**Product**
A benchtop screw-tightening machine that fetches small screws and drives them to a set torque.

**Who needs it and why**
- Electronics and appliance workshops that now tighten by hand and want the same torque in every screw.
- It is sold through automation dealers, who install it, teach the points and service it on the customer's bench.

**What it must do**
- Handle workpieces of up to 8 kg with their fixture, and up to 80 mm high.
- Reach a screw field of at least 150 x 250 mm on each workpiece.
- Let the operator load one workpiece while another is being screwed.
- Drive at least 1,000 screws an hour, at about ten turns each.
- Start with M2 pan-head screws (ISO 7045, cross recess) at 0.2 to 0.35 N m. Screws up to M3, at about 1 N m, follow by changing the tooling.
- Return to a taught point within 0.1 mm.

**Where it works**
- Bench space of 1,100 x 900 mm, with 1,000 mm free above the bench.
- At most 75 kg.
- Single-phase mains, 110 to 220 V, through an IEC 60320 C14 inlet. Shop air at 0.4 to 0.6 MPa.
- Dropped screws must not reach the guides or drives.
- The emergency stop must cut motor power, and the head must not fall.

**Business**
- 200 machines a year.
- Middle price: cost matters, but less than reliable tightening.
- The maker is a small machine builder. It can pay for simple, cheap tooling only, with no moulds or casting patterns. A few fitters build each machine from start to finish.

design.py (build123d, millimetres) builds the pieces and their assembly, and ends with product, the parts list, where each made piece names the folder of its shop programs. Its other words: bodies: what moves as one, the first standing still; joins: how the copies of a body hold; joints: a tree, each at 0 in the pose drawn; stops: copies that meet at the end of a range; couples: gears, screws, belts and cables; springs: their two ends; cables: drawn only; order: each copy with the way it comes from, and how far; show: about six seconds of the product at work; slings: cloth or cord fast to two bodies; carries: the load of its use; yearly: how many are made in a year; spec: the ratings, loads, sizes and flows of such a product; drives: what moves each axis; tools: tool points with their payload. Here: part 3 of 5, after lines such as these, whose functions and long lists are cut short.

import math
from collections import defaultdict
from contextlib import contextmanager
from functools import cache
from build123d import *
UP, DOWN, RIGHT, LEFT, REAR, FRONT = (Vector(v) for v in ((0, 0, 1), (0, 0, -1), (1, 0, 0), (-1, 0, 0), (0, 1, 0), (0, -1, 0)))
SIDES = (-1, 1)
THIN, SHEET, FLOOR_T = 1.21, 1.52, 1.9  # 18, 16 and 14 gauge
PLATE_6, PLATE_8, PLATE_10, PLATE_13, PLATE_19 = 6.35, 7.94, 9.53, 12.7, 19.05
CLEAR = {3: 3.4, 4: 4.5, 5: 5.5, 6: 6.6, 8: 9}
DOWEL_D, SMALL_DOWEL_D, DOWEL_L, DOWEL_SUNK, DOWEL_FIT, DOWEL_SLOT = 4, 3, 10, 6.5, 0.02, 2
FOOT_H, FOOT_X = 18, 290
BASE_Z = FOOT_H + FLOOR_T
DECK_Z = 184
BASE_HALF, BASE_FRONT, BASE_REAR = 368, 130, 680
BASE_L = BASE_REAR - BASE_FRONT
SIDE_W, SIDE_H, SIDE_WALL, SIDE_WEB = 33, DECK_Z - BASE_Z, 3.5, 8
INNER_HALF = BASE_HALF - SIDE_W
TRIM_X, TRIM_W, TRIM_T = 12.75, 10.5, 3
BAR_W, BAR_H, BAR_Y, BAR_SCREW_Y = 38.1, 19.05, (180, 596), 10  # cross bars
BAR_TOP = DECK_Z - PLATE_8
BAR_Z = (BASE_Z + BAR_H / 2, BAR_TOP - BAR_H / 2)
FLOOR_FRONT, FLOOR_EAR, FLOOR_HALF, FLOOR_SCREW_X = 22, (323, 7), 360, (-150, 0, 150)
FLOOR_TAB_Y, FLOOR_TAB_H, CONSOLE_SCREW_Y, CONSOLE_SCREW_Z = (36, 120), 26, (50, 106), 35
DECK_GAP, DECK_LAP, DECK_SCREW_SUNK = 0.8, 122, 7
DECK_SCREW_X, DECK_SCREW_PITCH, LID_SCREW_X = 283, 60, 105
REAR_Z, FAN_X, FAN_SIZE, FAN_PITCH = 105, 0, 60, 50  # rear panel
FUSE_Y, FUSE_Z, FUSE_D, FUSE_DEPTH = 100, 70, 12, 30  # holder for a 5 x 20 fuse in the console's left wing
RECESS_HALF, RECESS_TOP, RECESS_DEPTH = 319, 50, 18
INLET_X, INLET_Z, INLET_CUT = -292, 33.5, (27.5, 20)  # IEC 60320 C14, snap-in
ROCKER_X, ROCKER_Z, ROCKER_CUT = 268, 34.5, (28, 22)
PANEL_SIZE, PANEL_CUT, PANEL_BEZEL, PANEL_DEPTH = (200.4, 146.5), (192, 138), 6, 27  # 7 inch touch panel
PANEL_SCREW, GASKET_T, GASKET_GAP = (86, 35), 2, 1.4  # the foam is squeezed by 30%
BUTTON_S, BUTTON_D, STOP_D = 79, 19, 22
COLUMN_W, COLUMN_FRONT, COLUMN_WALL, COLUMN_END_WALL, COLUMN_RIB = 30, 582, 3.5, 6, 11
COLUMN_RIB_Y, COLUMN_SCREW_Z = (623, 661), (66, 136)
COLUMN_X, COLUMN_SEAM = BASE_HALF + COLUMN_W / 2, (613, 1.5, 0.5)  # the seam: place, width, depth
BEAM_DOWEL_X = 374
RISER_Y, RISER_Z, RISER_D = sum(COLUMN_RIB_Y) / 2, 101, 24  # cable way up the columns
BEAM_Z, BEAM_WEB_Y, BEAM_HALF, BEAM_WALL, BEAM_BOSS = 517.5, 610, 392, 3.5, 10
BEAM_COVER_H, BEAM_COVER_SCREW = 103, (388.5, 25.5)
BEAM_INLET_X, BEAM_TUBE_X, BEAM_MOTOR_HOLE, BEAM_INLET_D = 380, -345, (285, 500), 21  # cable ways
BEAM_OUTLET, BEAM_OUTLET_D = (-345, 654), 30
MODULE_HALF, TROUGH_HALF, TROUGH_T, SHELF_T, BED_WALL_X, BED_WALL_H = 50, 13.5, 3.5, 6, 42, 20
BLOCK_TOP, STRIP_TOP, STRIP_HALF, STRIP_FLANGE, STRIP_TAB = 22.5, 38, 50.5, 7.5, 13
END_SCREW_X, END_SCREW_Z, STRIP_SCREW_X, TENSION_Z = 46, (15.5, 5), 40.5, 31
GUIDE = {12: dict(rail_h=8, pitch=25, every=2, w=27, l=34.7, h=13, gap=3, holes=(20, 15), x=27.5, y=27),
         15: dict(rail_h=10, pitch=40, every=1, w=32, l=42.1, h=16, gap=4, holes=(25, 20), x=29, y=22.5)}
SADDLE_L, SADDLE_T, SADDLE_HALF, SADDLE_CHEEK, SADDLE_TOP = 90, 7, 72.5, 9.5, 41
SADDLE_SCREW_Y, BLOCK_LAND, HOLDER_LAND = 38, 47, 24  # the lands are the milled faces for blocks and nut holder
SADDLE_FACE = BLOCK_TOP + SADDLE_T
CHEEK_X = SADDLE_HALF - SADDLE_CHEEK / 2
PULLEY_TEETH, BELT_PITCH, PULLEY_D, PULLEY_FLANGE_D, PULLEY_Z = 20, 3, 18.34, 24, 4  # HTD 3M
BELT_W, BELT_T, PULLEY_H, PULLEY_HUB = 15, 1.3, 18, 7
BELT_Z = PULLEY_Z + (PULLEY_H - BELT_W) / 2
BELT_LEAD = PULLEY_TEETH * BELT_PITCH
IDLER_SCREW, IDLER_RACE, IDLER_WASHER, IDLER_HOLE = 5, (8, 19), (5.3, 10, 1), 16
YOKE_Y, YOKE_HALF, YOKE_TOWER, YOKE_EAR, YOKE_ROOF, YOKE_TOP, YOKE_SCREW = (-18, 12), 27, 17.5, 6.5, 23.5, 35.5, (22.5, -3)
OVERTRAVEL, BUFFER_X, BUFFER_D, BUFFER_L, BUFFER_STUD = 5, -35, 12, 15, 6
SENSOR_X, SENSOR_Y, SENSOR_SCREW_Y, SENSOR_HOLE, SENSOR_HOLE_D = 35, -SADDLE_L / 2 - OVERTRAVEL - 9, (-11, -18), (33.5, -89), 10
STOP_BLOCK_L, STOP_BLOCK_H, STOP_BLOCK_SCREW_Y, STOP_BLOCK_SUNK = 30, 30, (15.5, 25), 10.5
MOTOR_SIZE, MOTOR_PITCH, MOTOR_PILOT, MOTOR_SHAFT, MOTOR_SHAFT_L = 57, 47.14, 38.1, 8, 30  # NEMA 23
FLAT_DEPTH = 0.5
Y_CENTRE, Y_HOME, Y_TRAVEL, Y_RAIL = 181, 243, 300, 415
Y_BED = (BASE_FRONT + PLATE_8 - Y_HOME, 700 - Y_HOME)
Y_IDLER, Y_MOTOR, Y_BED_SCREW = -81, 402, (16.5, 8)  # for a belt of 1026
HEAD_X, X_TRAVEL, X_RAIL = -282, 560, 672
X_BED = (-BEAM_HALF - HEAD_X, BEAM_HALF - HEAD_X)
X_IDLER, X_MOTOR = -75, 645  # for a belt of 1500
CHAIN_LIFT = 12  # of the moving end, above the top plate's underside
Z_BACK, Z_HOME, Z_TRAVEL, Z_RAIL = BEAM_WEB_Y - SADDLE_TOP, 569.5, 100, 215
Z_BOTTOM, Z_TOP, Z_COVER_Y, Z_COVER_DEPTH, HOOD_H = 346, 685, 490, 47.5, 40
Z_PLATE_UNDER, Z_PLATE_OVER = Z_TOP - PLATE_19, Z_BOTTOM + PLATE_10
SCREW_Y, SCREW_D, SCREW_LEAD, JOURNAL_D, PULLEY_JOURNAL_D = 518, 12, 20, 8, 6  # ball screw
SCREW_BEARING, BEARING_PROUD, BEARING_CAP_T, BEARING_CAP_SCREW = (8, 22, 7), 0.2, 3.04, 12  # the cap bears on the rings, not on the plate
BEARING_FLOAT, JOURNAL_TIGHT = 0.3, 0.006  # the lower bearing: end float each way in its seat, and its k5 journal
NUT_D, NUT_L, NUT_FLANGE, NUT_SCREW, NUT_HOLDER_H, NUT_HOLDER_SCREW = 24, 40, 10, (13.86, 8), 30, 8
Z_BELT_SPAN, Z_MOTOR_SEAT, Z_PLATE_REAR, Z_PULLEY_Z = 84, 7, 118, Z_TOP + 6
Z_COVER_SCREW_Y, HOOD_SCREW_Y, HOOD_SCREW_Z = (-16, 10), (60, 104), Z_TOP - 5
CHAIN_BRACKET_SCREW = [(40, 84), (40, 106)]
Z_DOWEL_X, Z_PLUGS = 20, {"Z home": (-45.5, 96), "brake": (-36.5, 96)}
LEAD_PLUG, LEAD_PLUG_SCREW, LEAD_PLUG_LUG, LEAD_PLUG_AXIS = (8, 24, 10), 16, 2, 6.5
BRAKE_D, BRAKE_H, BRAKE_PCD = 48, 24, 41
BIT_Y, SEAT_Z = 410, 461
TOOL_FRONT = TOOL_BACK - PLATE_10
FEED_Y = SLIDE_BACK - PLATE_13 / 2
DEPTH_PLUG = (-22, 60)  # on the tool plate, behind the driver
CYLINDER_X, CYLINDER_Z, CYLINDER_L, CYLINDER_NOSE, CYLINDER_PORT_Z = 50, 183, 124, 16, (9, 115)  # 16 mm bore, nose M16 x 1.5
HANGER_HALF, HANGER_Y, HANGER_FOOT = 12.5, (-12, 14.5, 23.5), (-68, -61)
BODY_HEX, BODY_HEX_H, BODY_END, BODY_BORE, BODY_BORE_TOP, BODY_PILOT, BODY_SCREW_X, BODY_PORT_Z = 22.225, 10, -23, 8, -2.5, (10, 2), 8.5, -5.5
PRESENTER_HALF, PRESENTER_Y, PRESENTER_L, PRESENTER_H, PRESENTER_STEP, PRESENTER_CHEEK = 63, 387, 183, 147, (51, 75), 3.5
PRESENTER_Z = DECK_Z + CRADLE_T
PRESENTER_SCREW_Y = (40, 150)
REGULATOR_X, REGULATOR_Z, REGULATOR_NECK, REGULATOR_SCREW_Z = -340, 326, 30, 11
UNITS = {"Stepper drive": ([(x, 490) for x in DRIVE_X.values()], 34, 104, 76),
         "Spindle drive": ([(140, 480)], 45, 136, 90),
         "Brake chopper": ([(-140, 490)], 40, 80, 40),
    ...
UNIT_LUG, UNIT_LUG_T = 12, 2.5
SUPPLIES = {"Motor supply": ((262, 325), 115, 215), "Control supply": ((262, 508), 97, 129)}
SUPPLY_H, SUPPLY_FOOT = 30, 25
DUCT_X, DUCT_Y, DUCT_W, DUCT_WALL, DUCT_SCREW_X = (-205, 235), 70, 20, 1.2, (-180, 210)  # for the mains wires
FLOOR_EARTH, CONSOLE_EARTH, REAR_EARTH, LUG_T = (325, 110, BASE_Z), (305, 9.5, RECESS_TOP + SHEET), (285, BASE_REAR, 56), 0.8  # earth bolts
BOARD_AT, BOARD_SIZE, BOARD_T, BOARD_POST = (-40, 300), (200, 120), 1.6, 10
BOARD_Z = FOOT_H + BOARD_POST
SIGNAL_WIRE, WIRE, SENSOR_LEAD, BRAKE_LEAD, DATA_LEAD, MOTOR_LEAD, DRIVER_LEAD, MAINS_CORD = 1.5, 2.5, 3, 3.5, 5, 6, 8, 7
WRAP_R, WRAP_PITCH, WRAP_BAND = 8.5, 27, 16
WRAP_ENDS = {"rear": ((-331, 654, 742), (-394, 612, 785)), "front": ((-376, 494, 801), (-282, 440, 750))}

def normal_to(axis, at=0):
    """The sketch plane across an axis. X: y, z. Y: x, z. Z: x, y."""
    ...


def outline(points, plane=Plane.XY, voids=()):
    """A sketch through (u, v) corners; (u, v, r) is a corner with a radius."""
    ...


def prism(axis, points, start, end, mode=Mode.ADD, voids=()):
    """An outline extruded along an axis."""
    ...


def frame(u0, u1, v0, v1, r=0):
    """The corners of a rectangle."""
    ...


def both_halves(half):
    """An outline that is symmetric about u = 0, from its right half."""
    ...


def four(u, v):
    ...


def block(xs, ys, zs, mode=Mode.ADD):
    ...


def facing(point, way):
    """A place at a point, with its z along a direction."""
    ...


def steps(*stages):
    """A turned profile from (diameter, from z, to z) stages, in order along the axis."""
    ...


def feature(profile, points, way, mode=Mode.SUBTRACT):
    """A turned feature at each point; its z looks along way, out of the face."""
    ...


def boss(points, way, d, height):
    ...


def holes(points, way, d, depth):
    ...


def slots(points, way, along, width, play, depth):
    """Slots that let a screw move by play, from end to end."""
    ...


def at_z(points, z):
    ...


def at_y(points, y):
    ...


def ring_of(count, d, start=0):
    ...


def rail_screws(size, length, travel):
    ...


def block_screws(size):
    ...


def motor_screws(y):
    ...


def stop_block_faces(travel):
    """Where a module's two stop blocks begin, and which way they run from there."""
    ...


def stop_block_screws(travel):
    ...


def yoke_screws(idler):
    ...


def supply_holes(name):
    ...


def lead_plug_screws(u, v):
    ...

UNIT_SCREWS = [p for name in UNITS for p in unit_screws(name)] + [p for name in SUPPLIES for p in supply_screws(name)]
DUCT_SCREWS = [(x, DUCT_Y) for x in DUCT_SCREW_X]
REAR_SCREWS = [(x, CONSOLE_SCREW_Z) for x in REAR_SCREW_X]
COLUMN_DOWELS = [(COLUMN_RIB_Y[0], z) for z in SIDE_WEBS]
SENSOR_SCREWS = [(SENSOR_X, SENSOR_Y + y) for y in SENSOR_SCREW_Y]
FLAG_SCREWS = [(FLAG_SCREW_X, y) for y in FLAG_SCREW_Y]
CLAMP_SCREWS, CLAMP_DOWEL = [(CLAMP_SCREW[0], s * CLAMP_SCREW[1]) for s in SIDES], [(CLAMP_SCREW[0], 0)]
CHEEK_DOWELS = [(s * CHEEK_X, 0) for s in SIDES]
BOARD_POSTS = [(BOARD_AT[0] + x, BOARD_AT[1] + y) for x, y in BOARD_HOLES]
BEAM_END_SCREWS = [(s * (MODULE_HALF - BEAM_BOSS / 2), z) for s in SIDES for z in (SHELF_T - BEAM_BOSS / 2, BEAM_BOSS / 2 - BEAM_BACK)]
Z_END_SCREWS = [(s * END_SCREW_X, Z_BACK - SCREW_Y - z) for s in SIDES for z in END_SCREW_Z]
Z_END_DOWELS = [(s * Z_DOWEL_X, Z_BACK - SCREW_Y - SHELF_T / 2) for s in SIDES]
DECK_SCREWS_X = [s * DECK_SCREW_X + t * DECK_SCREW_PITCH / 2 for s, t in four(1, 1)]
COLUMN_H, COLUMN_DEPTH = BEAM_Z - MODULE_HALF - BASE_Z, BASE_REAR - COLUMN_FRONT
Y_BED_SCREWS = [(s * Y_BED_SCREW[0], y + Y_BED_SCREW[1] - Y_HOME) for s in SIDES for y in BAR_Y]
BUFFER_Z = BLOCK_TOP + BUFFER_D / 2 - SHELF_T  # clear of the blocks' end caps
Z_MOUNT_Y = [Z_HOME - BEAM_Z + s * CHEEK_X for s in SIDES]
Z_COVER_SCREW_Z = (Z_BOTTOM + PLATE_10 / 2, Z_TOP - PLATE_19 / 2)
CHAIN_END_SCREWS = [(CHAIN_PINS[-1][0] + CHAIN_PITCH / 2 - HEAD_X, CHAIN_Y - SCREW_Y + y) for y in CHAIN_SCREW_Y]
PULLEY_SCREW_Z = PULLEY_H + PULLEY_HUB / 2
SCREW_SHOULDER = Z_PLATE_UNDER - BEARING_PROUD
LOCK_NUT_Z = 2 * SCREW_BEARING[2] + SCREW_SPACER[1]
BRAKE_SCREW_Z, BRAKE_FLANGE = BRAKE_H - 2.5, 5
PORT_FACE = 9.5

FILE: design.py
@cache
def make_spiral_wrap(strand):
    """A band wound round the head's cable and tubes, along z."""
    with BuildPart() as piece:
        with BuildLine(mode=Mode.PRIVATE) as path:
            Helix(WRAP_PITCH, math.dist(*WRAP_ENDS[strand]) - WRAP_BAND, WRAP_R)
        sweep(outline(frame(WRAP_R - 0.5, WRAP_R + 0.5, 0, WRAP_BAND), Plane.XZ), path.wire(), is_frenet=True)
    return piece.part


# ---------------------------------------------------------------- presenter: its origin is the middle of its lower front edge

PRESENTER_INNER = PRESENTER_HALF - PRESENTER_CHEEK
PICK_Y = BIT_Y - PRESENTER_Y
HOPPER_HALF, HOPPER_Y, HOPPER_Z = 52, (PRESENTER_STEP[0] + 14, PRESENTER_L - 10), PRESENTER_H - 2.5
TRIMMER_X, TRIMMER_Z, LAMP_X = (-31, -5, 23), 25, 42


def presenter_side(grow=0):
    (y, z), h = PRESENTER_STEP, PRESENTER_H - 1
    return [(1 - grow, 0), (PRESENTER_L - 1 + grow, 0), (PRESENTER_L - 1 + grow, h + grow, 5), (y + 1 - grow, h + grow, 5), (y + 1 - grow, z + grow, 2), (1 - grow, z + grow, 3)]


@cache
def make_presenter():
    step_y, step_z = PRESENTER_STEP
    with BuildPart() as piece:
        prism("X", presenter_side(), -PRESENTER_INNER, PRESENTER_INNER)
        block((-15, 14), (0, step_y + 1), (44, step_z + 2), Mode.SUBTRACT)  # escapement
        block((-6, 21), (step_y, step_y + 14), (step_z, step_z + 17), Mode.SUBTRACT)  # the rail comes out here
        block((21, 32), (step_y, step_y + 3), (step_z + 16, step_z + 29), Mode.SUBTRACT)
        block((-HOPPER_HALF, HOPPER_HALF), HOPPER_Y, (HOPPER_Z, PRESENTER_H), Mode.SUBTRACT)
        block((-PRESENTER_INNER, PRESENTER_INNER), (0, 1.5), (18, 18.6), Mode.SUBTRACT)
        holes([(x, 1, TRIMMER_Z) for x in TRIMMER_X], FRONT, 9, 3)
        boss([(s * LAMP_X, 1, TRIMMER_Z) for s in SIDES], FRONT, 4, 0.6)
        holes([(0, y, 0) for y in PRESENTER_SCREW_Y], DOWN, 4, 8)
    return piece.part


@cache
def make_presenter_lid():
    """The hopper's lid, with a hinge at each rear corner."""
    front, rear = HOPPER_Y
    with BuildPart() as piece:
        block((0.5 - HOPPER_HALF, HOPPER_HALF - 0.5), (front + 0.5, rear - 0.5), (HOPPER_Z, PRESENTER_H))
        for s in SIDES:
            block((s * (HOPPER_HALF - 3), s * (HOPPER_HALF + 6)), (rear - 8, rear - 0.5), (PRESENTER_H - 1, PRESENTER_H + 0.5))
    return piece.part


@cache
def make_presenter_latch():
    with BuildPart() as piece:
        prism("Y", [(29, 0), (48, 0), (48, 0.8), (34, 2.5), (29, 1.5)], -7, 7)
    return piece.part


@cache
def make_presenter_trimmer():
    """A domed head with a cross recess."""
    with BuildPart() as piece:
        revolve(outline([(0, 0), (4, 0), (4, 4, 1.5), (0, 4)], Plane.XZ), Axis.Z)
        for x, y in ((2.2, 0.45), (0.45, 2.2)):
            block((-x, x), (-y, y), (2.5, 4), Mode.SUBTRACT)
    return piece.part


@cache
def make_presenter_cheek():
    with BuildPart() as piece:
        prism("X", presenter_side(1), -PRESENTER_CHEEK / 2, PRESENTER_CHEEK / 2)
    return piece.part


@cache
def make_presenter_escapement():
    """Block, drilled disc, rail and sensor arm."""
    step_y, step_z = PRESENTER_STEP
    with BuildPart() as piece:
        block((-15, 14), (0, step_y + 1), (44, step_z))
        block((-4, 4), (0, 10), (58, step_z - 4), Mode.SUBTRACT)
        boss([(x, 0, 50) for x in (-10, 9)], FRONT, 5.5, 0.8)  # screw heads
        holes([(x, -0.8, z) for x in (-10, 9) for z in (50, 62)], FRONT, 2.8, 3)
        block((-37, 37), (5, 13), (step_z, step_z + 2))
        boss([(0, PICK_Y + 9, step_z)], UP, 24, 3)
        holes([(x, PICK_Y + 9 + y, step_z + 3) for x, y in ring_of(4, 18, 90)], UP, 2.2, 10)  # M2 screws hang in these
        block((-2, 2), (PICK_Y + 22, step_y + 14), (step_z, step_z + 4))
        block((12, 20), (step_y - 6, step_y + 14), (step_z, step_z + 15))
    return piece.part


@cache
def make_presenter_eye():
    with BuildPart() as piece:
        prism("Y", both_halves([(4.5, 0), (3.5, 7)]), -4, 4)
    return piece.part


@cache
def make_presenter_keypad():
    with BuildPart() as piece:
        prism("Y", frame(-21.5, 21.5, -17, 17, 1.5), -1.5, 0)
        block((-14, 14), (-1.5, 0), (2, 13.5), Mode.SUBTRACT)
        boss([(x, -1.5, -9.5) for x in (-14, -2, 13.5)], FRONT, 7, 0.8)
    return piece.part


@cache
def make_slab(x, y, z):
    """Displays and other plain blocks, on z = 0."""
    with BuildPart() as piece:
        Box(x, y, z, align=(Align.CENTER, Align.CENTER, Align.MIN))
    return piece.part


# ---------------------------------------------------------------- panel parts: z = 0 is the panel's face

SCREEN_SIZE = (155, 87)


@cache
def make_touch_panel():
    (w, h), (cut_w, cut_h) = PANEL_SIZE, PANEL_CUT
    with BuildPart() as piece:
        prism("Z", frame(-w / 2, w / 2, -h / 2, h / 2, 4), GASKET_GAP, PANEL_BEZEL)
        chamfer(piece.edges().group_by(Axis.Z)[-1], 1.5)
        block((0.3 - cut_w / 2, cut_w / 2 - 0.3), (0.3 - cut_h / 2, cut_h / 2 - 0.3), (-PANEL_DEPTH, GASKET_GAP))
        block((2 - w / 2, w / 2 - 2), (-50, 50), (PANEL_BEZEL - 0.4, PANEL_BEZEL), Mode.SUBTRACT)
        block((-SCREEN_SIZE[0] / 2, SCREEN_SIZE[0] / 2), (-SCREEN_SIZE[1] / 2, SCREEN_SIZE[1] / 2), (PANEL_BEZEL - 3, PANEL_BEZEL), Mode.SUBTRACT)
        holes(at_z(four(*PANEL_SCREW), -PANEL_DEPTH), DOWN, 4, 8)
    return piece.part


@cache
def make_panel_gasket():
    """Keeps the panel's clamps tight"""
    (w, h), (cut_w, cut_h) = PANEL_SIZE, PANEL_CUT
    with BuildPart() as piece:
        prism("Z", frame(0.3 - w / 2, w / 2 - 0.3, 0.3 - h / 2, h / 2 - 0.3, 4), 0, GASKET_T, voids=[frame(-cut_w / 2, cut_w / 2, -cut_h / 2, cut_h / 2)])
    return piece.part


BUTTON_DEPTH, STOP_DEPTH = 32, 46


@cache
def make_button():
    with BuildPart() as piece:
        revolve(outline([(0, 1.8), (7.6, 1.8), (7.6, 0.8), (8, 0.8), (8, 1.8), (9.5, 1.8), (11, 0.5), (11, 0), (BUTTON_D / 2, 0), (BUTTON_D / 2, -16),
                         (8, -16), (8, -BUTTON_DEPTH), (0, -BUTTON_DEPTH)], Plane.XZ), Axis.Z)
    return piece.part


@cache
def make_stop_mushroom():
    with BuildPart() as piece:
        revolve(outline([(0, 9), (8, 9), (8, 14), (15, 16, 1), (15, 25, 4), (0, 26.5)], Plane.XZ), Axis.Z)
    return piece.part


def snap_in(cut, bezel, depth):
    """A rectangular panel part with a barb at each side."""
    w, h = cut[0] / 2 - 0.1, cut[1] / 2 - 0.1
    prism("Z", frame(-bezel[0] / 2, bezel[0] / 2, -bezel[1] / 2, bezel[1] / 2, 1), 0, 2)
    block((-w, w), (-h, h), (-depth, 0))
    for s in SIDES:
        prism("Y", [(s * w, -SHEET - 0.1), (s * (w + 0.6), -SHEET - 0.1), (s * w, -8)], -3, 3)
        block((s * (w - 2), s * (w - 1)), (-4, 4), (-12, -1), Mode.SUBTRACT)


ROCKER_DEPTH, INLET_DEPTH = 20, 26


@cache
def make_rocker_switch():
    with BuildPart() as piece:
        snap_in(ROCKER_CUT, (32, 25), ROCKER_DEPTH)
        block((-10.5, 10.5), (-8.5, 8.5), (0, 2), Mode.SUBTRACT)
    return piece.part


@cache
def make_rocker():
    with BuildPart() as piece:
        prism("Y", [(-10.3, 0), (10.3, 0), (10.3, 6), (0, 3.5), (-10.3, 3)], -8.3, 8.3)
    return piece.part


def c13_outline(grow):
    return both_halves([(11.5 + grow, -7.5 - grow), (11.5 + grow, 3 + grow), (7 + grow, 7.5 + grow)])


def c14_pins(tight, mode):
    """IEC 60320 C14: live and neutral 14 apart, earth 4 above them."""
    for x, y in ((-7, -2), (7, -2), (0, 2)):
        block([x + s * (1 - tight) for s in SIDES], [y + s * (2 - tight) for s in SIDES], (-15, -1), mode)


@cache
def make_inlet():
    with BuildPart() as piece:
        snap_in(INLET_CUT, (32, 24), INLET_DEPTH)
        prism("Z", c13_outline(0), -15, 2, Mode.SUBTRACT)
        c14_pins(0, Mode.ADD)
    return piece.part


MAINS_PLUG_L = 50


@cache
def make_mains_plug():
    with BuildPart() as piece:
        prism("Z", c13_outline(-0.2), -15, 3)
        c14_pins(0.02, Mode.SUBTRACT)  # its contacts grip the pins
        prism("Z", frame(-15.5, 15.5, -9.5, 9.5, 3), 3, 20)
        loft([outline(frame(-15, 15, -9, 9, 3), normal_to("Z", 20)), outline(frame(-7, 7, -6, 6, 5), normal_to("Z", 36))])
        feature(steps(*[(11 - k % 2 * 2, 36 + 2 * k, 38 + 2 * k) for k in range(7)]), [(0, 0, 0)], UP, Mode.ADD)
        holes([(0, 0, MAINS_PLUG_L)], UP, MAINS_CORD, MAINS_PLUG_L)  # moulded over the cord
    return piece.part


@cache
def make_data_socket(pitch, cut, depth):
    """USB or D-sub socket, screwed behind its panel."""
    w, h = cut[0] / 2 - 0.2, cut[1] / 2 - 0.2
    with BuildPart() as piece:
        prism("Z", frame(-pitch / 2 - 4, pitch / 2 + 4, -6, 6, 3), -SHEET - 7, -SHEET)
        block((-w, w), (-h, h), (-depth, 0.5))
        block((0.6 - w, w - 0.6), (0.6 - h, h - 0.6), (-8, 0.5), Mode.SUBTRACT)
        block((1.8 - w, w - 1.8), (0, 1.8), (-8, 0))
        holes([(s * pitch / 2, 0, -SHEET) for s in SIDES], UP, 3, 7)
    return piece.part


@cache
def make_fan():
    half = FAN_SIZE / 2
    with BuildPart() as piece:
        prism("Z", frame(-half, half, -half, half, 4), -25, 0)
        holes([(0, 0, 0)], UP, FAN_SIZE - 4, 25)
        boss([(0, 0, -23)], UP, 26, 20)
        for k in range(7):
            with Locations(Rot(0, 0, 360 * k / 7) * Pos(19, 0, -12) * Rot(35, 0, 0)):
                Box(15, 13, 1)
        block((-half, half), (-1.5, 1.5), (-25, -22))
        holes(at_z(four(FAN_PITCH / 2, FAN_PITCH / 2), 0), UP, 4, 10)
    return piece.part


@cache
def make_grommet(hole, wall, lip):
    r = hole / 2
    with BuildPart() as piece:
        revolve(outline([(r - lip, lip), (r + lip, lip), (r + lip, 0), (r, 0), (r, -wall), (r + lip, -wall), (r + lip, -wall - lip), (r - lip, -wall - lip)], Plane.XZ), Axis.Z)
    return piece.part


@cache
def make_cable_bush():
    """A grommet with one lip, where the column leaves no room for a second"""
    r = BEAM_INLET_D / 2
    with BuildPart() as piece:
        revolve(outline([(r - 1, 1), (r + 1, 1), (r + 1, 0), (r + 0.1, 0), (r + 0.1, -BEAM_WALL), (r - 1, -BEAM_WALL)], Plane.XZ), Axis.Z)
    return piece.part


REGULATOR_BODY, GAUGE_D, GAUGE_T = 35, 42, 20


@cache
def make_regulator():
    """Origin: the face that lies on the bracket; the knob points to +z, the ports to +y and -y."""
    with BuildPart() as piece:
        prism("Z", frame(-21, 21, -17, 27, 3), -REGULATOR_BODY, 0)
        feature(steps((REGULATOR_NECK, 0, 10), (27, 10, 36)), [(0, 0, 0)], UP, Mode.ADD)
        for y, way in ((27, REAR), (-17, FRONT)):
            holes([(0, y, -REGULATOR_BODY / 2)], way, 5, 5.5)
    return piece.part


@cache
def make_gauge():
    r = GAUGE_D / 2
    with BuildPart() as piece:
        revolve(outline([(0, 0), (r, 0), (r, GAUGE_T, 1.5), (r - 3, GAUGE_T), (r - 3, GAUGE_T - 3), (2.5, GAUGE_T - 3), (2.5, GAUGE_T - 1), (0, GAUGE_T - 1)], Plane.XZ), Axis.Z)
        with Locations(Rot(0, 0, 195) * Pos(5, 0, GAUGE_T - 1.4)):
            Box(22, 1.2, 0.6)  # pointer
    return piece.part


@cache
def make_gauge_dial():
    with BuildPart() as piece:
        revolve(outline(frame(2.5, GAUGE_D / 2 - 3, 0, 0.8), Plane.XZ), Axis.Z)
        with Locations((0, 0, 0.8)):
            with PolarLocations(15, 11, -45, 270, endpoint=True):
                Box(3, 0.6, 0.6, mode=Mode.SUBTRACT)
    return piece.part


# ---------------------------------------------------------------- electrics: each stands on z = 0

def lugged_box(name):
    _, w, l, h = UNITS[name]
    block((-w / 2, w / 2), (-l / 2, l / 2), (0, h))
    block((-w / 2, w / 2), (-l / 2 - UNIT_LUG, l / 2 + UNIT_LUG), (0, UNIT_LUG_T))
    holes([(0, s * (l + UNIT_LUG) / 2, 0) for s in SIDES], DOWN, CLEAR[4], UNIT_LUG_T)
    return w / 2, l / 2, h


PLUG_H = 10
DRIVE_PLUGS = dict(signal=-0.72, encoder=-0.24, motor=0.24, power=0.72)  # along the case, in half lengths


@cache
def make_drive(name):
    """A finned case with four keyed plugs on top."""
    with BuildPart() as piece:
        w, l, h = lugged_box(name)
        for z in range(10, h - 6, 8):
            block((w - 8, w), (-l, l), (z, z + 5), Mode.SUBTRACT)
        for share in DRIVE_PLUGS.values():
            block((-6, 6), (share * l - 10, share * l + 10), (h, h + PLUG_H))
    return piece.part


POLES = {"Brake chopper": 2, "Contactor": 4, "Mains filter": 3, "Terminal block": 3}


@cache
def make_terminal_unit(name):
    """Chopper, contactor, filter or terminal block: a row of screw terminals at each end."""
    with BuildPart() as piece:
        w, l, h = lugged_box(name)
        for s in SIDES:
            block((-w, w), (s * (l - 14), s * l), (h - 8, h), Mode.SUBTRACT)
            holes([(2 * w * (k + 0.5) / POLES[name] - w, s * (l - 7), h - 8) for k in range(POLES[name])], UP, 4.5, 3)
    return piece.part


VALVE_X, VALVE_H, VALVE_PORT_Y, EJECTOR_PORT_Y = 11, 28, (10, 28), (10, 32)


@cache
def make_valve_manifold():
    with BuildPart() as piece:
        w, l, h = lugged_box("Valve manifold")
        for s, ports in zip(SIDES, (VALVE_PORT_Y, VALVE_PORT_Y[:1])):  # for the cylinder, and for the ejector
            block((s * VALVE_X - 9, s * VALVE_X + 9), (-l, l), (h, h + VALVE_H))
            boss([(s * VALVE_X, y, h + VALVE_H) for y in ports], UP, 11, 8)
        boss([(w, 25, h / 2)], RIGHT, 14, 10)
    return piece.part


@cache
def make_vacuum_ejector():
    with BuildPart() as piece:
        w, l, h = lugged_box("Vacuum ejector")
        boss([(0, y, h) for y in EJECTOR_PORT_Y], UP, 11, 8)
        block((-w, w), (-l, -l + 30), (h, h + 18))  # vacuum switch
    return piece.part


@cache
def make_supply(name):
    _, w, l = SUPPLIES[name]
    with BuildPart() as piece:
        block((-w / 2, w / 2), (-l / 2, l / 2), (0, SUPPLY_H))
        block((4 - w / 2, w / 2 - 4), (-l / 2, 16 - l / 2), (SUPPLY_H - 12, SUPPLY_H), Mode.SUBTRACT)
        holes([(9.5 * k, 8 - l / 2, SUPPLY_H - 12) for k in range(-4, 5)], UP, 5, 3)  # terminals
        slots([(8 * k, l / 5, SUPPLY_H) for k in range(-4, 5)], UP, REAR, 3, l / 4, 1)
        for y in {y for _, y in supply_holes(name)}:  # its feet
            block((-w / 2 - UNIT_LUG, w / 2 + UNIT_LUG), (y - 8, y + 8), (0, UNIT_LUG_T))
        holes(at_z(supply_holes(name), 0), DOWN, CLEAR[4], UNIT_LUG_T)
    return piece.part


@cache
def make_mains_duct():
    """Closed trunking along x, with a hole over each of its screws."""
    half, wall = DUCT_W / 2, DUCT_WALL
    with BuildPart() as piece:
        prism("X", frame(-half, half, 0, DUCT_W, 1), *DUCT_X, voids=[frame(wall - half, half - wall, wall, DUCT_W - wall)])
        holes([(x, 0, 0) for x in DUCT_SCREW_X], DOWN, CLEAR[4], wall)
        holes([(x, 0, DUCT_W) for x in DUCT_SCREW_X], UP, 9, wall)
    return piece.part


# ---------------------------------------------------------------- where each copy lies, in the order of assembly

AT, BODIES, JOINS, ORDER = defaultdict(list), defaultdict(list, frame=[]), [], []
JOINTS, STOPS, COUPLES, DRIVES = [], [], [], []
BENCHES = [ORDER]
HERE = Location()


def axes(origin, x, z):
    return Plane(origin=origin, x_dir=x, z_dir=z).location


def point_in(place, point):
    return [round(v, 3) for v in (place * Pos(point)).position]


def way_in(place, way):
    return [round(v, 4) for v in (place * Pos(way)).position - place.position]


def copy(piece, place=HERE, body="frame"):
    AT[piece].append(place)
    BODIES[body].append(name := f"{piece}-{len(AT[piece])}")
    return name


def put(copies, way=UP, travel=60, place=HERE):
    """One step of the assembly; way is where the copies come from, in the frame of place."""
    copies = [copies] if isinstance(copies, str) else list(copies)
    BENCHES[-1].append({"put": copies, "from": way_in(place, way), "travel": travel} if BENCHES[-1] else {"put": copies})
    return copies[0] if len(copies) == 1 else copies

def by_way_of(*moves):
    """The last step came in by several straight moves, given from its place outward."""
    BENCHES[-1][-1] = {"put": BENCHES[-1][-1]["put"], "path": [list(move) for move in moves]}


def lay(name, how="wound"):
    BENCHES[-1].append({"put": [name], "in_place": how})
    return name


@contextmanager
def group(name, way=UP, travel=80, place=HERE):
    """What is put inside is built aside first."""
    BENCHES.append([])
    yield
    built = BENCHES.pop()
    BENCHES[-1].append({"group": name, "steps": built})
    put("@" + name, way, travel, place)


def screws(kind, size, length, points, way, body="frame", place=HERE, travel=None, locked=False):
    """Screws that bear at the points, with their heads toward way; locked ones come with a patch of thread lock."""
    name = f"{kind} screw M{size}x{length}" + ", thread lock" * locked
    return put([copy(name, place * facing(p, way), body) for p in points], way, travel or length + 4, place)


def clinch(sheet, size, points, way, body="frame", place=HERE):
    """Presses nuts into a sheet's face that looks along way."""
    nuts = [copy(f"Clinch nut M{size}", place * facing(p, way), body) for p in points]
    put(nuts, way, 10, place)
    JOINS.extend([nut, sheet, "press"] for nut in nuts)


def dowels(seat, points, way, body="frame", place=HERE, piece="Dowel"):
    """Presses dowels into a face that looks along way."""
    pins = [copy(piece, place * facing(p, way) * Pos(0, 0, -DOWEL_SUNK), body) for p in points]
    put(pins, way, 15, place)
    JOINS.extend([pin, seat, "press"] for pin in pins)


def earth_bolt(point, way, t):
    """A screw through a sheet of thickness t, with a toothed lug and a nut on its inner face."""
    place = facing(point, way)
    screws("Button", 4, 8, [(0, 0, -t)], DOWN, place=place)
    put(copy("Earth lug", place), UP, 12, place)
    put(copy("Brass nut M4", place * Pos(0, 0, LUG_T)), UP, 12, place)


def bearing(name, place, inner_body, outer_body, way):
    return put([copy(f"{name} inner ring", place, inner_body), copy(f"{name} outer ring", place, outer_body)], way, 20, place)


def joint(name, kind, on, moves, place, point, axis, **more):
    JOINTS.append({"name": name, "type": kind, "on": on, "moves": moves, "at": point_in(place, point), "axis": way_in(place, axis), **more})


def stop(name, at, *between):
    STOPS.append({"joint": name, "at": at, "between": list(between)})


Y_FRAMES = {name: Pos(s * Y_CENTRE, Y_HOME, BAR_TOP) for name, s in (("Y1", -1), ("Y2", 1))}
X_FRAME = axes((HEAD_X, BEAM_WEB_Y, BEAM_Z), DOWN, FRONT)
Z_FRAME = axes((HEAD_X, Z_BACK, Z_HOME), LEFT, FRONT)
TOP_PLATE, FIXED_END = Pos(HEAD_X, SCREW_Y, Z_PLATE_UNDER), Pos(HEAD_X, SCREW_Y, SCREW_SHOULDER)
Z_MOTOR_AT = TOP_PLATE * Pos(0, Z_BELT_SPAN, PLATE_19 - Z_MOTOR_SEAT) * Rot(0, 0, 180)
HEAD = Pos(HEAD_X, BIT_Y, SEAT_Z)
NOZZLE = HEAD * Pos(0, 0, HANGER_FOOT[0])
PRESENTER = Pos(0, PRESENTER_Y, PRESENTER_Z)
REGULATOR = axes((REGULATOR_X, BASE_REAR, REGULATOR_Z), LEFT, REAR)
FLIP = Rot(180, 0, 0)
FUSE = axes((-BASE_HALF, FUSE_Y, FUSE_Z), FRONT, LEFT)
LEAD_PLUGS = {**{name: TOP_PLATE * axes((*at, 0), LEFT, DOWN) for name, at in Z_PLUGS.items()},
              "depth": HEAD * axes((DEPTH_PLUG[0], TOOL_FRONT, DEPTH_PLUG[1]), RIGHT, FRONT)}


def on_recess(x, z):
    return axes((x, RECESS_DEPTH, z), RIGHT, FRONT)


def on_rear(x, z=REAR_Z):
    return axes((x, BASE_REAR + SHEET, z), LEFT, REAR)


def build_base():
    put(copy("Side rail left", Pos(-INNER_HALF, BASE_FRONT, BASE_Z)))
    with group("deck", RIGHT):
        bars = put([copy("Upper bar", Pos(0, y, BAR_Z[1])) for y in BAR_Y])
        for bar, y in zip(bars, BAR_Y):
            dowels(bar, [(s * Y_CENTRE, y, BAR_TOP) for s in SIDES], UP)
        put([copy("Side deck", Pos(s * DECK_SCREW_X, 0, DECK_Z)) for s in SIDES], UP, 30)
        screws("Cap", 3, 16, [(x, y, BAR_TOP - BAR_H + DECK_SCREW_SUNK) for x in DECK_SCREWS_X for y in BAR_Y], DOWN, travel=30)
    put([copy("Lower bar", Pos(0, y, BAR_Z[0])) for y in BAR_Y], RIGHT)
    put(copy("Side rail right", Pos(INNER_HALF, BASE_FRONT, BASE_Z)), RIGHT)
    for s, column_name in zip(SIDES, ("Column left", "Column right")):
        screws("Cap", 6, 16, [(s * (INNER_HALF + SIDE_WALL), y + t * BAR_SCREW_Y, z) for y in BAR_Y for z in BAR_Z for t in SIDES], RIGHT * s)
        with group(column_name.lower(), RIGHT * s):
            upright = put(copy(column_name, Pos(s * BASE_HALF, COLUMN_FRONT, BASE_Z)))
            dowels(upright, [(s * BASE_HALF, *p) for p in COLUMN_DOWELS], LEFT * s)
            dowels(upright, [(s * BEAM_DOWEL_X, COLUMN_RIB_Y[0], BASE_Z + COLUMN_H)], UP)
        screws("Cap", 6, 16, [(s * (BASE_HALF - SIDE_WALL), y, z) for y in COLUMN_RIB_Y for z in COLUMN_SCREW_Z], LEFT * s)
        for name, x in (("Riser grommet", BASE_HALF - SIDE_WALL), ("Wall grommet", INNER_HALF)):
            put(copy(name, facing((s * x, RISER_Y, RISER_Z), LEFT * s)), LEFT * s, 50)
    put([copy("Trim strip", Pos(s * (INNER_HALF + TRIM_X), BASE_FRONT, DECK_Z - TRIM_T)) for s in SIDES], REAR, BASE_L + 10)


def build_electrics():
    with group("electrics tray", DOWN, 130):
        floor = put(copy("Floor", Pos(0, 0, FOOT_H)))
        clinch(floor, 4, at_z(UNIT_SCREWS + DUCT_SCREWS, FOOT_H), DOWN)
        clinch(floor, 4, at_y(REAR_SCREWS, BASE_REAR - FLOOR_T), FRONT)
        for s in SIDES:
            clinch(floor, 4, [(s * (BASE_HALF - SHEET - FLOOR_T), y, CONSOLE_SCREW_Z) for y in CONSOLE_SCREW_Y], LEFT * s)
        JOINS.extend([post, floor, "press"] for post in put([copy("Board standoff", Pos(*p, FOOT_H)) for p in BOARD_POSTS], DOWN, 15))
        put([copy(name, Pos(*at, BASE_Z)) for name, (at, _, _) in SUPPLIES.items()])
        put([copy(name, Pos(*at, BASE_Z)) for name, (spots, *_) in UNITS.items() for at in spots])
        screws("Button", 4, 8, at_z(UNIT_SCREWS, BASE_Z + UNIT_LUG_T), UP, locked=True)
        put(copy("Mains duct", Pos(0, DUCT_Y, BASE_Z)))
        screws("Button", 4, 6, at_z(DUCT_SCREWS, BASE_Z + DUCT_WALL), UP, travel=30, locked=True)
        earth_bolt(FLOOR_EARTH, UP, FLOOR_T)
        put(copy("Controller board", Pos(*BOARD_AT, BOARD_Z)))
        screws("Button", 3, 6, at_z(BOARD_POSTS, BOARD_Z + BOARD_T), UP)
    screws("Button", 4, 8, [(x, y, FOOT_H) for x in FLOOR_SCREW_X for y in BAR_Y], DOWN)
    put([copy("Foot", Pos(s * FOOT_X, y, FOOT_H)) for s in SIDES for y in BAR_Y], DOWN, 25)


def build_guides(size, rail, travel, place, fixed, moving):
    """Two rails, each pushed against its datum and screwed; four blocks, the buffers and the home sensor. Gives the buffers."""
    g, seat = GUIDE[size], BLOCK_TOP - GUIDE[size]["h"]
    put([copy(f"Rail {size}x{rail}", place * Pos(s * g["x"], travel / 2, seat), fixed) for s in SIDES], UP, 30, place)
    screws("Cap", 3, g["rail_h"], at_z(rail_screws(size, rail, travel), seat + g["rail_h"] - 4.5), UP, fixed, place)
    for y in (g["y"], -g["y"]):
        put([copy(f"Block {size}", place * Pos(s * g["x"], y, seat), moving) for s in SIDES], FRONT, y + SADDLE_L, place)
    ends = [place * Pos(BUFFER_X, face, SHELF_T) * Rot(0, 0, 90 - 90 * s) for face, s in stop_block_faces(travel)]
    buffers = []
    for end in ends:
        with group(f"stop {len(AT['Stop block']) + 1}", UP, 40, place):
            put(copy("Stop block", end, fixed))
            buffers.append(put(copy("Buffer", end * facing((0, 0, BUFFER_Z), FRONT), fixed), FRONT, 12, end))
    screws("Cap", 4, 25, at_z(stop_block_screws(travel), SHELF_T + STOP_BLOCK_H - STOP_BLOCK_SUNK), UP, fixed, place, 40)
    put(copy("Sensor grommet", place * Pos(*SENSOR_HOLE, SHELF_T), fixed), UP, 20, place)
    put(copy("Home sensor", place * Pos(SENSOR_X, SENSOR_Y, SHELF_T), fixed), UP, 30, place)
    screws("Cap", 3, 8, at_z(SENSOR_SCREWS, SHELF_T + 3), UP, fixed, place)
    return buffers


def fit_saddle(name, saddle_name, size, travel, buffers, place, fixed, moving):
    """Screws a saddle that lies on its blocks, and gives it its flag, its joint and its stops."""
    screws("Cap", 3, 10, at_z(block_screws(size), SADDLE_FACE), UP, moving, place)
    put(copy("Home flag", place, moving), UP, 20, place)
    screws("Button", 3, 6, at_z(FLAG_SCREWS, SADDLE_FACE + THIN), UP, moving, place)
    ends = [-OVERTRAVEL, travel + OVERTRAVEL]  # the controller keeps between 0 and the travel
    joint(name, "slide", fixed, moving, place, (0, 0, BLOCK_TOP), REAR, range=ends)
    for at, buffer in zip(ends, buffers):
        stop(name, at, saddle_name, buffer)


def lock_pulley(place, body, bore):
    screws("Set", 4, 5, [(bore / 2 - FLAT_DEPTH + 5, 0, PULLEY_SCREW_Z)], RIGHT, body, place, locked=True)


def build_belt_axis(name, saddle_piece, belt_piece, size, rail, travel, idler_y, motor_y, place, moving):
    """What X and Y have alike, on a bed that is already there."""
    rotor, wheel, motor_at, idler_at = f"{name} rotor", f"{name} idler", place * Pos(0, motor_y, 0), place * Pos(0, idler_y, 0)
    motor = put([copy("Axis motor", motor_at), copy("Axis motor shaft", motor_at, rotor)], DOWN, 110, place)
    screws("Cap", 5, 12, at_z(motor_screws(motor_y), SHELF_T), UP, place=place)
    buffers = build_guides(size, rail, travel, place, "frame", moving)
    washer = YOKE_ROOF - IDLER_WASHER[2]
    race, pulley_at = washer - IDLER_RACE[1], motor_at * Pos(0, 0, PULLEY_Z)
    with group(f"{name} drive", UP, 40, place):
        put(copy("Idler yoke", idler_at))
        put(copy("Washer M5", idler_at * Pos(0, 0, washer)), DOWN, 25, place)
        idler, _ = put([copy("Idler", idler_at * Pos(0, 0, PULLEY_Z), wheel), copy("Idler race", idler_at * Pos(0, 0, race))], DOWN, 25, place)
        screws("Button", IDLER_SCREW, 30, [(0, 0, race)], DOWN, place=idler_at, locked=True)
        pulley = put(copy("Pulley", pulley_at, rotor), UP, 30, place)
        # the endless belt is looped over the loose pulley, and over the idler from the yoke's open underside; it runs, but is listed with the frame
        belt = lay(copy(belt_piece, idler_at * Pos(0, 0, BELT_Z)))
    lock_pulley(pulley_at, rotor, MOTOR_SHAFT)
    screws("Cap", 4, 12, at_z(yoke_screws(idler_y), SHELF_T + YOKE_EAR), UP, place=place)
    with group(f"{name} clamp", UP, 25, place):
        clamp = put(copy("Belt block", place, moving))
        dowels(clamp, at_z(CLAMP_DOWEL, BLOCK_TOP - THIN), UP, moving, place)
    put(copy("Belt keeper", place, moving), UP, 25, place)
    saddle_name = put(copy(saddle_piece, place, moving), UP, 40, place)
    screws("Cap", 3, 16, at_z(CLAMP_SCREWS, SADDLE_FACE), UP, moving, place)
    fit_saddle(name, saddle_name, size, travel, buffers, place, "frame", moving)
    dowels(saddle_name, at_z(CHEEK_DOWELS, SADDLE_TOP), UP, moving, place)
    joint(rotor, "hinge", "frame", rotor, motor_at, (0, 0, 0), UP)
    joint(wheel, "hinge", "frame", wheel, idler_at, (0, 0, PULLEY_Z + PULLEY_H / 2), UP)
    COUPLES.append({"follows": rotor, "drive": name, "ratio": 360 / BELT_LEAD, "between": [pulley, clamp], "belt": belt})
    COUPLES.append({"follows": wheel, "drive": rotor, "between": [idler, pulley], "belt": belt})
    # 1.1 N m lasting and 2 N m at most, on 60 mm a turn. The belt is set to 60 N a strand: 13 from the motor's face,
    # that bends its shaft with 45 MPa and puts 150 N on a front bearing that is rated for 3300.
    DRIVES.append({"joint": name, "by": motor, "rated": 110, "peak": 200, "speed": 600})


def build_y_axis(name, place):
    table = f"{name} table"
    with group(f"{name} module", UP, 110):
        put(copy("Y bed", place))
        build_belt_axis(name, "Y saddle", "Y belt", 12, Y_RAIL, Y_TRAVEL, Y_IDLER, Y_MOTOR, place, table)
    by_way_of(UP * 10, REAR * 10, UP * 100)  # the motor's plugs pass behind the cross bar
    screws("Cap", 4, 16, at_z(Y_BED_SCREWS, SHELF_T), UP, place=place)
    with group(f"{name} strip", UP, 40):
        strip = put(copy("Y strip", place))
        for y, way in zip(Y_BED, (REAR, FRONT)):
            clinch(strip, 3, [(s * STRIP_SCREW_X, y + way.Y * SHEET, TENSION_Z) for s in SIDES], way, place=place)
    for y, way, turn in zip(Y_BED, (FRONT, REAR), (0, 180)):
        put(copy("Y end plate", place * Pos(0, y, 0) * Rot(0, 0, turn)), way, 30)
        face = y + way.Y * PLATE_8
        screws("Pan", 4, 16, [(s * END_SCREW_X, face, END_SCREW_Z[0]) for s in SIDES], way, place=place)
        screws("Pan", 3, 12, [(s * STRIP_SCREW_X, face, TENSION_Z) for s in SIDES], way, place=place)
    screws("Pan", 4, 20, [(0, Y_BED[0] - PLATE_8, TENSION_Z)], FRONT, place=place)  # tensions the belt
    put(copy("Table", place * Pos(0, 0, SADDLE_TOP), table), UP, 30)
    screws("Cap", 4, 12, at_z(four(CHEEK_X, SADDLE_SCREW_Y), SADDLE_TOP + PLATE_10 - 4.5), UP, table, place)


def build_x_axis():
    with group("beam"):
        beam = put(copy("Beam", X_FRAME))
        bushes = put([copy("Cable bush", Pos(s * BEAM_INLET_X, RISER_Y, BEAM_Z - MODULE_HALF + BEAM_WALL)) for s in SIDES], UP, 10)
        JOINS.extend([bush, beam, "press"] for bush in bushes)
        put([copy("Wall grommet", facing((x, BASE_REAR, z), REAR)) for x, z in ((BEAM_TUBE_X, BEAM_Z), BEAM_MOTOR_HOLE)], REAR, 15)
        put(copy("Outlet grommet", Pos(*BEAM_OUTLET, BEAM_Z + MODULE_HALF)), UP, 15)
    screws("Cap", 6, 16, [(s * COLUMN_X, y, BEAM_Z - MODULE_HALF + BEAM_WALL) for s in SIDES for y in COLUMN_RIB_Y], UP)
    build_belt_axis("X", "X saddle", "X belt", 15, X_RAIL, X_TRAVEL, X_IDLER, X_MOTOR, X_FRAME, "X carriage")
    for y, way, turn in zip(X_BED, (FRONT, REAR), (0, 180)):
        face = y + way.Y * PLATE_6
        put(copy("Beam end plate", X_FRAME * Pos(0, face, 0) * Rot(0, 0, turn)), way, 30, X_FRAME)
        screws("Button", 4, 16, at_y(BEAM_END_SCREWS, face), way, place=X_FRAME)
    screws("Cap", 4, 25, [(0, X_BED[0] - PLATE_6 + 4.5, TENSION_Z)], FRONT, place=X_FRAME, travel=35)  # tensions the belt
    cover = X_FRAME * Pos(0, -HEAD_X, STRIP_TOP)
    put(copy("Beam cover", cover), FRONT, 30)
    screws("Button", 4, 8, at_z(four(BEAM_COVER_SCREW[1], BEAM_COVER_SCREW[0]), 0), UP, place=cover)


def fit_lead_plug(name, body):
    put(copy("Lead plug", LEAD_PLUGS[name], body), UP, 15, LEAD_PLUGS[name])
    screws("Button", 3, 6, at_z(lead_plug_screws(0, 0), LEAD_PLUG_LUG), UP, body, LEAD_PLUGS[name])


def build_z_axis():
    fixed, moving, screw, rotor = "X carriage", "Z slide", "Z screw", "Z rotor"
    bottom, nut_at, wide = Pos(HEAD_X, SCREW_Y, Z_PLATE_OVER), Pos(HEAD_X, SCREW_Y, Z_HOME + NUT_HOLDER_H / 2), SCREW_BEARING[2]
    put(copy("Z bed", Z_FRAME, fixed), FRONT, 30)
    screws("Cap", 4, 12, [(s * SADDLE_SCREW_Y, y, SHELF_T) for s in SIDES for y in Z_MOUNT_Y], UP, fixed, Z_FRAME)
    buffers = build_guides(12, Z_RAIL, Z_TRAVEL, Z_FRAME, fixed, moving)
    with group("Z saddle", FRONT, 40):
        saddle_name = put(copy("Z saddle", Z_FRAME, moving))
        put(copy("Nut holder", Pos(HEAD_X, SCREW_Y, Z_HOME), moving), FRONT)
        screws("Cap", 4, 12, at_z(four(NUT_HOLDER_SCREW, NUT_HOLDER_SCREW), BLOCK_TOP), DOWN, moving, Z_FRAME)
    fit_saddle("Z", saddle_name, 12, Z_TRAVEL, buffers, Z_FRAME, fixed, moving)
    ball_screw, nut = put([copy("Ball screw", FIXED_END, screw), copy("Ball nut", nut_at, moving)], UP, 260)
    screws("Cap", 4, 16, at_z(four(*NUT_SCREW), NUT_FLANGE), UP, moving, nut_at)
    with group("Z top", UP, 70):
        dowels(put(copy("Z top plate", TOP_PLATE, fixed)), at_z(Z_END_DOWELS, 0), DOWN, fixed, TOP_PLATE, "Small dowel")
        for name in Z_PLUGS:
            fit_lead_plug(name, fixed)
        for z in (wide, 0):
            bearing("Screw bearing", FIXED_END * Pos(0, 0, z), screw, fixed, DOWN)
        put(copy("Bearing cap", FIXED_END, fixed), DOWN, 20)
        screws("Cap", 3, 10, at_z(four(BEARING_CAP_SCREW, BEARING_CAP_SCREW), -BEARING_CAP_T), DOWN, fixed, FIXED_END)
        with group("chain bracket", DOWN, 20):
            clinch(put(copy("Chain bracket", TOP_PLATE, fixed)), 3, at_z(CHAIN_END_SCREWS, CHAIN_LIFT - FLOOR_T), DOWN, fixed, TOP_PLATE)
        screws("Button", 4, 8, at_z(CHAIN_BRACKET_SCREW, -FLOOR_T), DOWN, fixed, TOP_PLATE)
        motor = put([copy("Z motor", Z_MOTOR_AT, fixed), copy("Z motor shaft", Z_MOTOR_AT, rotor)], DOWN, 50)
        screws("Cap", 5, 12, at_z(motor_screws(0), Z_MOTOR_SEAT), UP, fixed, Z_MOTOR_AT)
    screws("Cap", 4, 30, at_z(Z_END_SCREWS, PLATE_19), UP, fixed, TOP_PLATE)
    put(copy("Screw spacer", FIXED_END * Pos(0, 0, 2 * wide), screw), UP, 40)
    put(copy("Shaft nut M8, thread lock", FIXED_END * Pos(0, 0, LOCK_NUT_Z), screw), UP, 35)
    # The screw's pulley sits on its shoulder hub up, the motor's hub down: the belt runs close to the bearings of the screw.
    on_screw, on_motor = Pos(HEAD_X, SCREW_Y, Z_PULLEY_Z), Pos(HEAD_X, SCREW_Y + Z_BELT_SPAN, Z_PULLEY_Z + PULLEY_H) * Rot(0, 0, 180) * FLIP
    with group("Z drive", UP, 35):
        wheels = put([copy("Screw pulley", on_screw, screw), copy("Pulley", on_motor, rotor)])
        # endless too, looped over the loose pulleys and tensioned by the motor's slots
        belt = lay(copy("Z belt", on_screw * Pos(0, 0, BELT_Z - PULLEY_Z), fixed))
    lock_pulley(on_screw, screw, PULLEY_JOURNAL_D)
    lock_pulley(on_motor, rotor, MOTOR_SHAFT)
    with group("Z bottom", DOWN, 45):
        dowels(put(copy("Z bottom plate", bottom, fixed)), at_z(Z_END_DOWELS, 0), UP, fixed, bottom, "Small dowel")
        inner, _ = bearing("Screw bearing", bottom * Pos(0, 0, -wide - BEARING_FLOAT), screw, fixed, UP)
        put([copy("Z brake", bottom, fixed), copy("Z brake disc", bottom, screw)], UP, 30)
        screws("Cap", 3, 10, at_z(ring_of(3, BRAKE_PCD, 90), BRAKE_FLANGE), UP, fixed, bottom)
    JOINS.append([inner, ball_screw, "press"])
    screws("Button", 4, 20, at_z(Z_END_SCREWS, -PLATE_10), DOWN, fixed, bottom)
    screws("Set", 4, 5, [(JOURNAL_D / 2 - FLAT_DEPTH + 5, 0, BRAKE_SCREW_Z)], RIGHT, screw, bottom, locked=True)
    put(copy("Z cover", Pos(HEAD_X, SCREW_Y, Z_BOTTOM), fixed), FRONT, 70)
    for s in SIDES:
        screws("Button", 3, 6, [(HEAD_X + s * MODULE_HALF, SCREW_Y + y, z) for y in Z_COVER_SCREW_Y for z in Z_COVER_SCREW_Z], RIGHT * s, fixed)
    put(copy("Hood", Pos(HEAD_X, SCREW_Y, Z_TOP), fixed), UP, 55)
    for s in SIDES:
        screws("Button", 3, 6, [(HEAD_X + s * (MODULE_HALF + THIN), SCREW_Y + y, HOOD_SCREW_Z) for y in HOOD_SCREW_Y], RIGHT * s, fixed)
    joint(screw, "hinge", fixed, screw, FIXED_END, (0, 0, wide), UP)
    joint(rotor, "hinge", fixed, rotor, Z_MOTOR_AT, (0, 0, 0), UP)
    COUPLES.append({"follows": screw, "drive": "Z", "ratio": 360 / SCREW_LEAD, "between": [ball_screw, nut], "unit": True})
    COUPLES.append({"follows": rotor, "drive": screw, "between": wheels[::-1], "belt": belt})
    # 0.65 N m lasting and 1.2 N m at most, on 20 mm a turn at 85%
    DRIVES.append({"joint": "Z", "by": motor, "rated": 170, "peak": 320, "speed": 400, "brake": True})


def elbow_at(place, port, out, heading):
    """An elbow on a port that looks along out, with its tube toward heading."""
    return place * axes(port, heading, out)


def in_front(degrees):
    return Vector(math.cos(math.radians(degrees)), 0, math.sin(math.radians(degrees)))


CYLINDER = HEAD * Pos(CYLINDER_X, FEED_Y, CYLINDER_Z)
CYLINDER_ELBOWS = [elbow_at(CYLINDER, (0, -PORT_FACE, z), FRONT, in_front(a)) for z, a in zip(CYLINDER_PORT_Z, (66, -57))]
VACUUM_ELBOW = elbow_at(NOZZLE, (0, -BODY_HEX / 2, BODY_PORT_Z), FRONT, in_front(110))
REGULATOR_ELBOWS = [elbow_at(REGULATOR, (0, y, -REGULATOR_BODY / 2), out, in_front(50)) for y, out in ((27, REAR), (-17, FRONT))]


def fit_damper(x, tip, way, faces):
    """A shock absorber whose pin ends at tip and points along way, with a nut on each face of its block."""
    put(copy("Shock absorber", HEAD * facing((x, FEED_Y, tip), way), "Z slide"), -way, 50)
    for z, out in zip(faces, (DOWN, UP)):
        put(copy("Damper nut M8", HEAD * axes((x, FEED_Y, z), REAR, out), "Z slide"), out, 25)
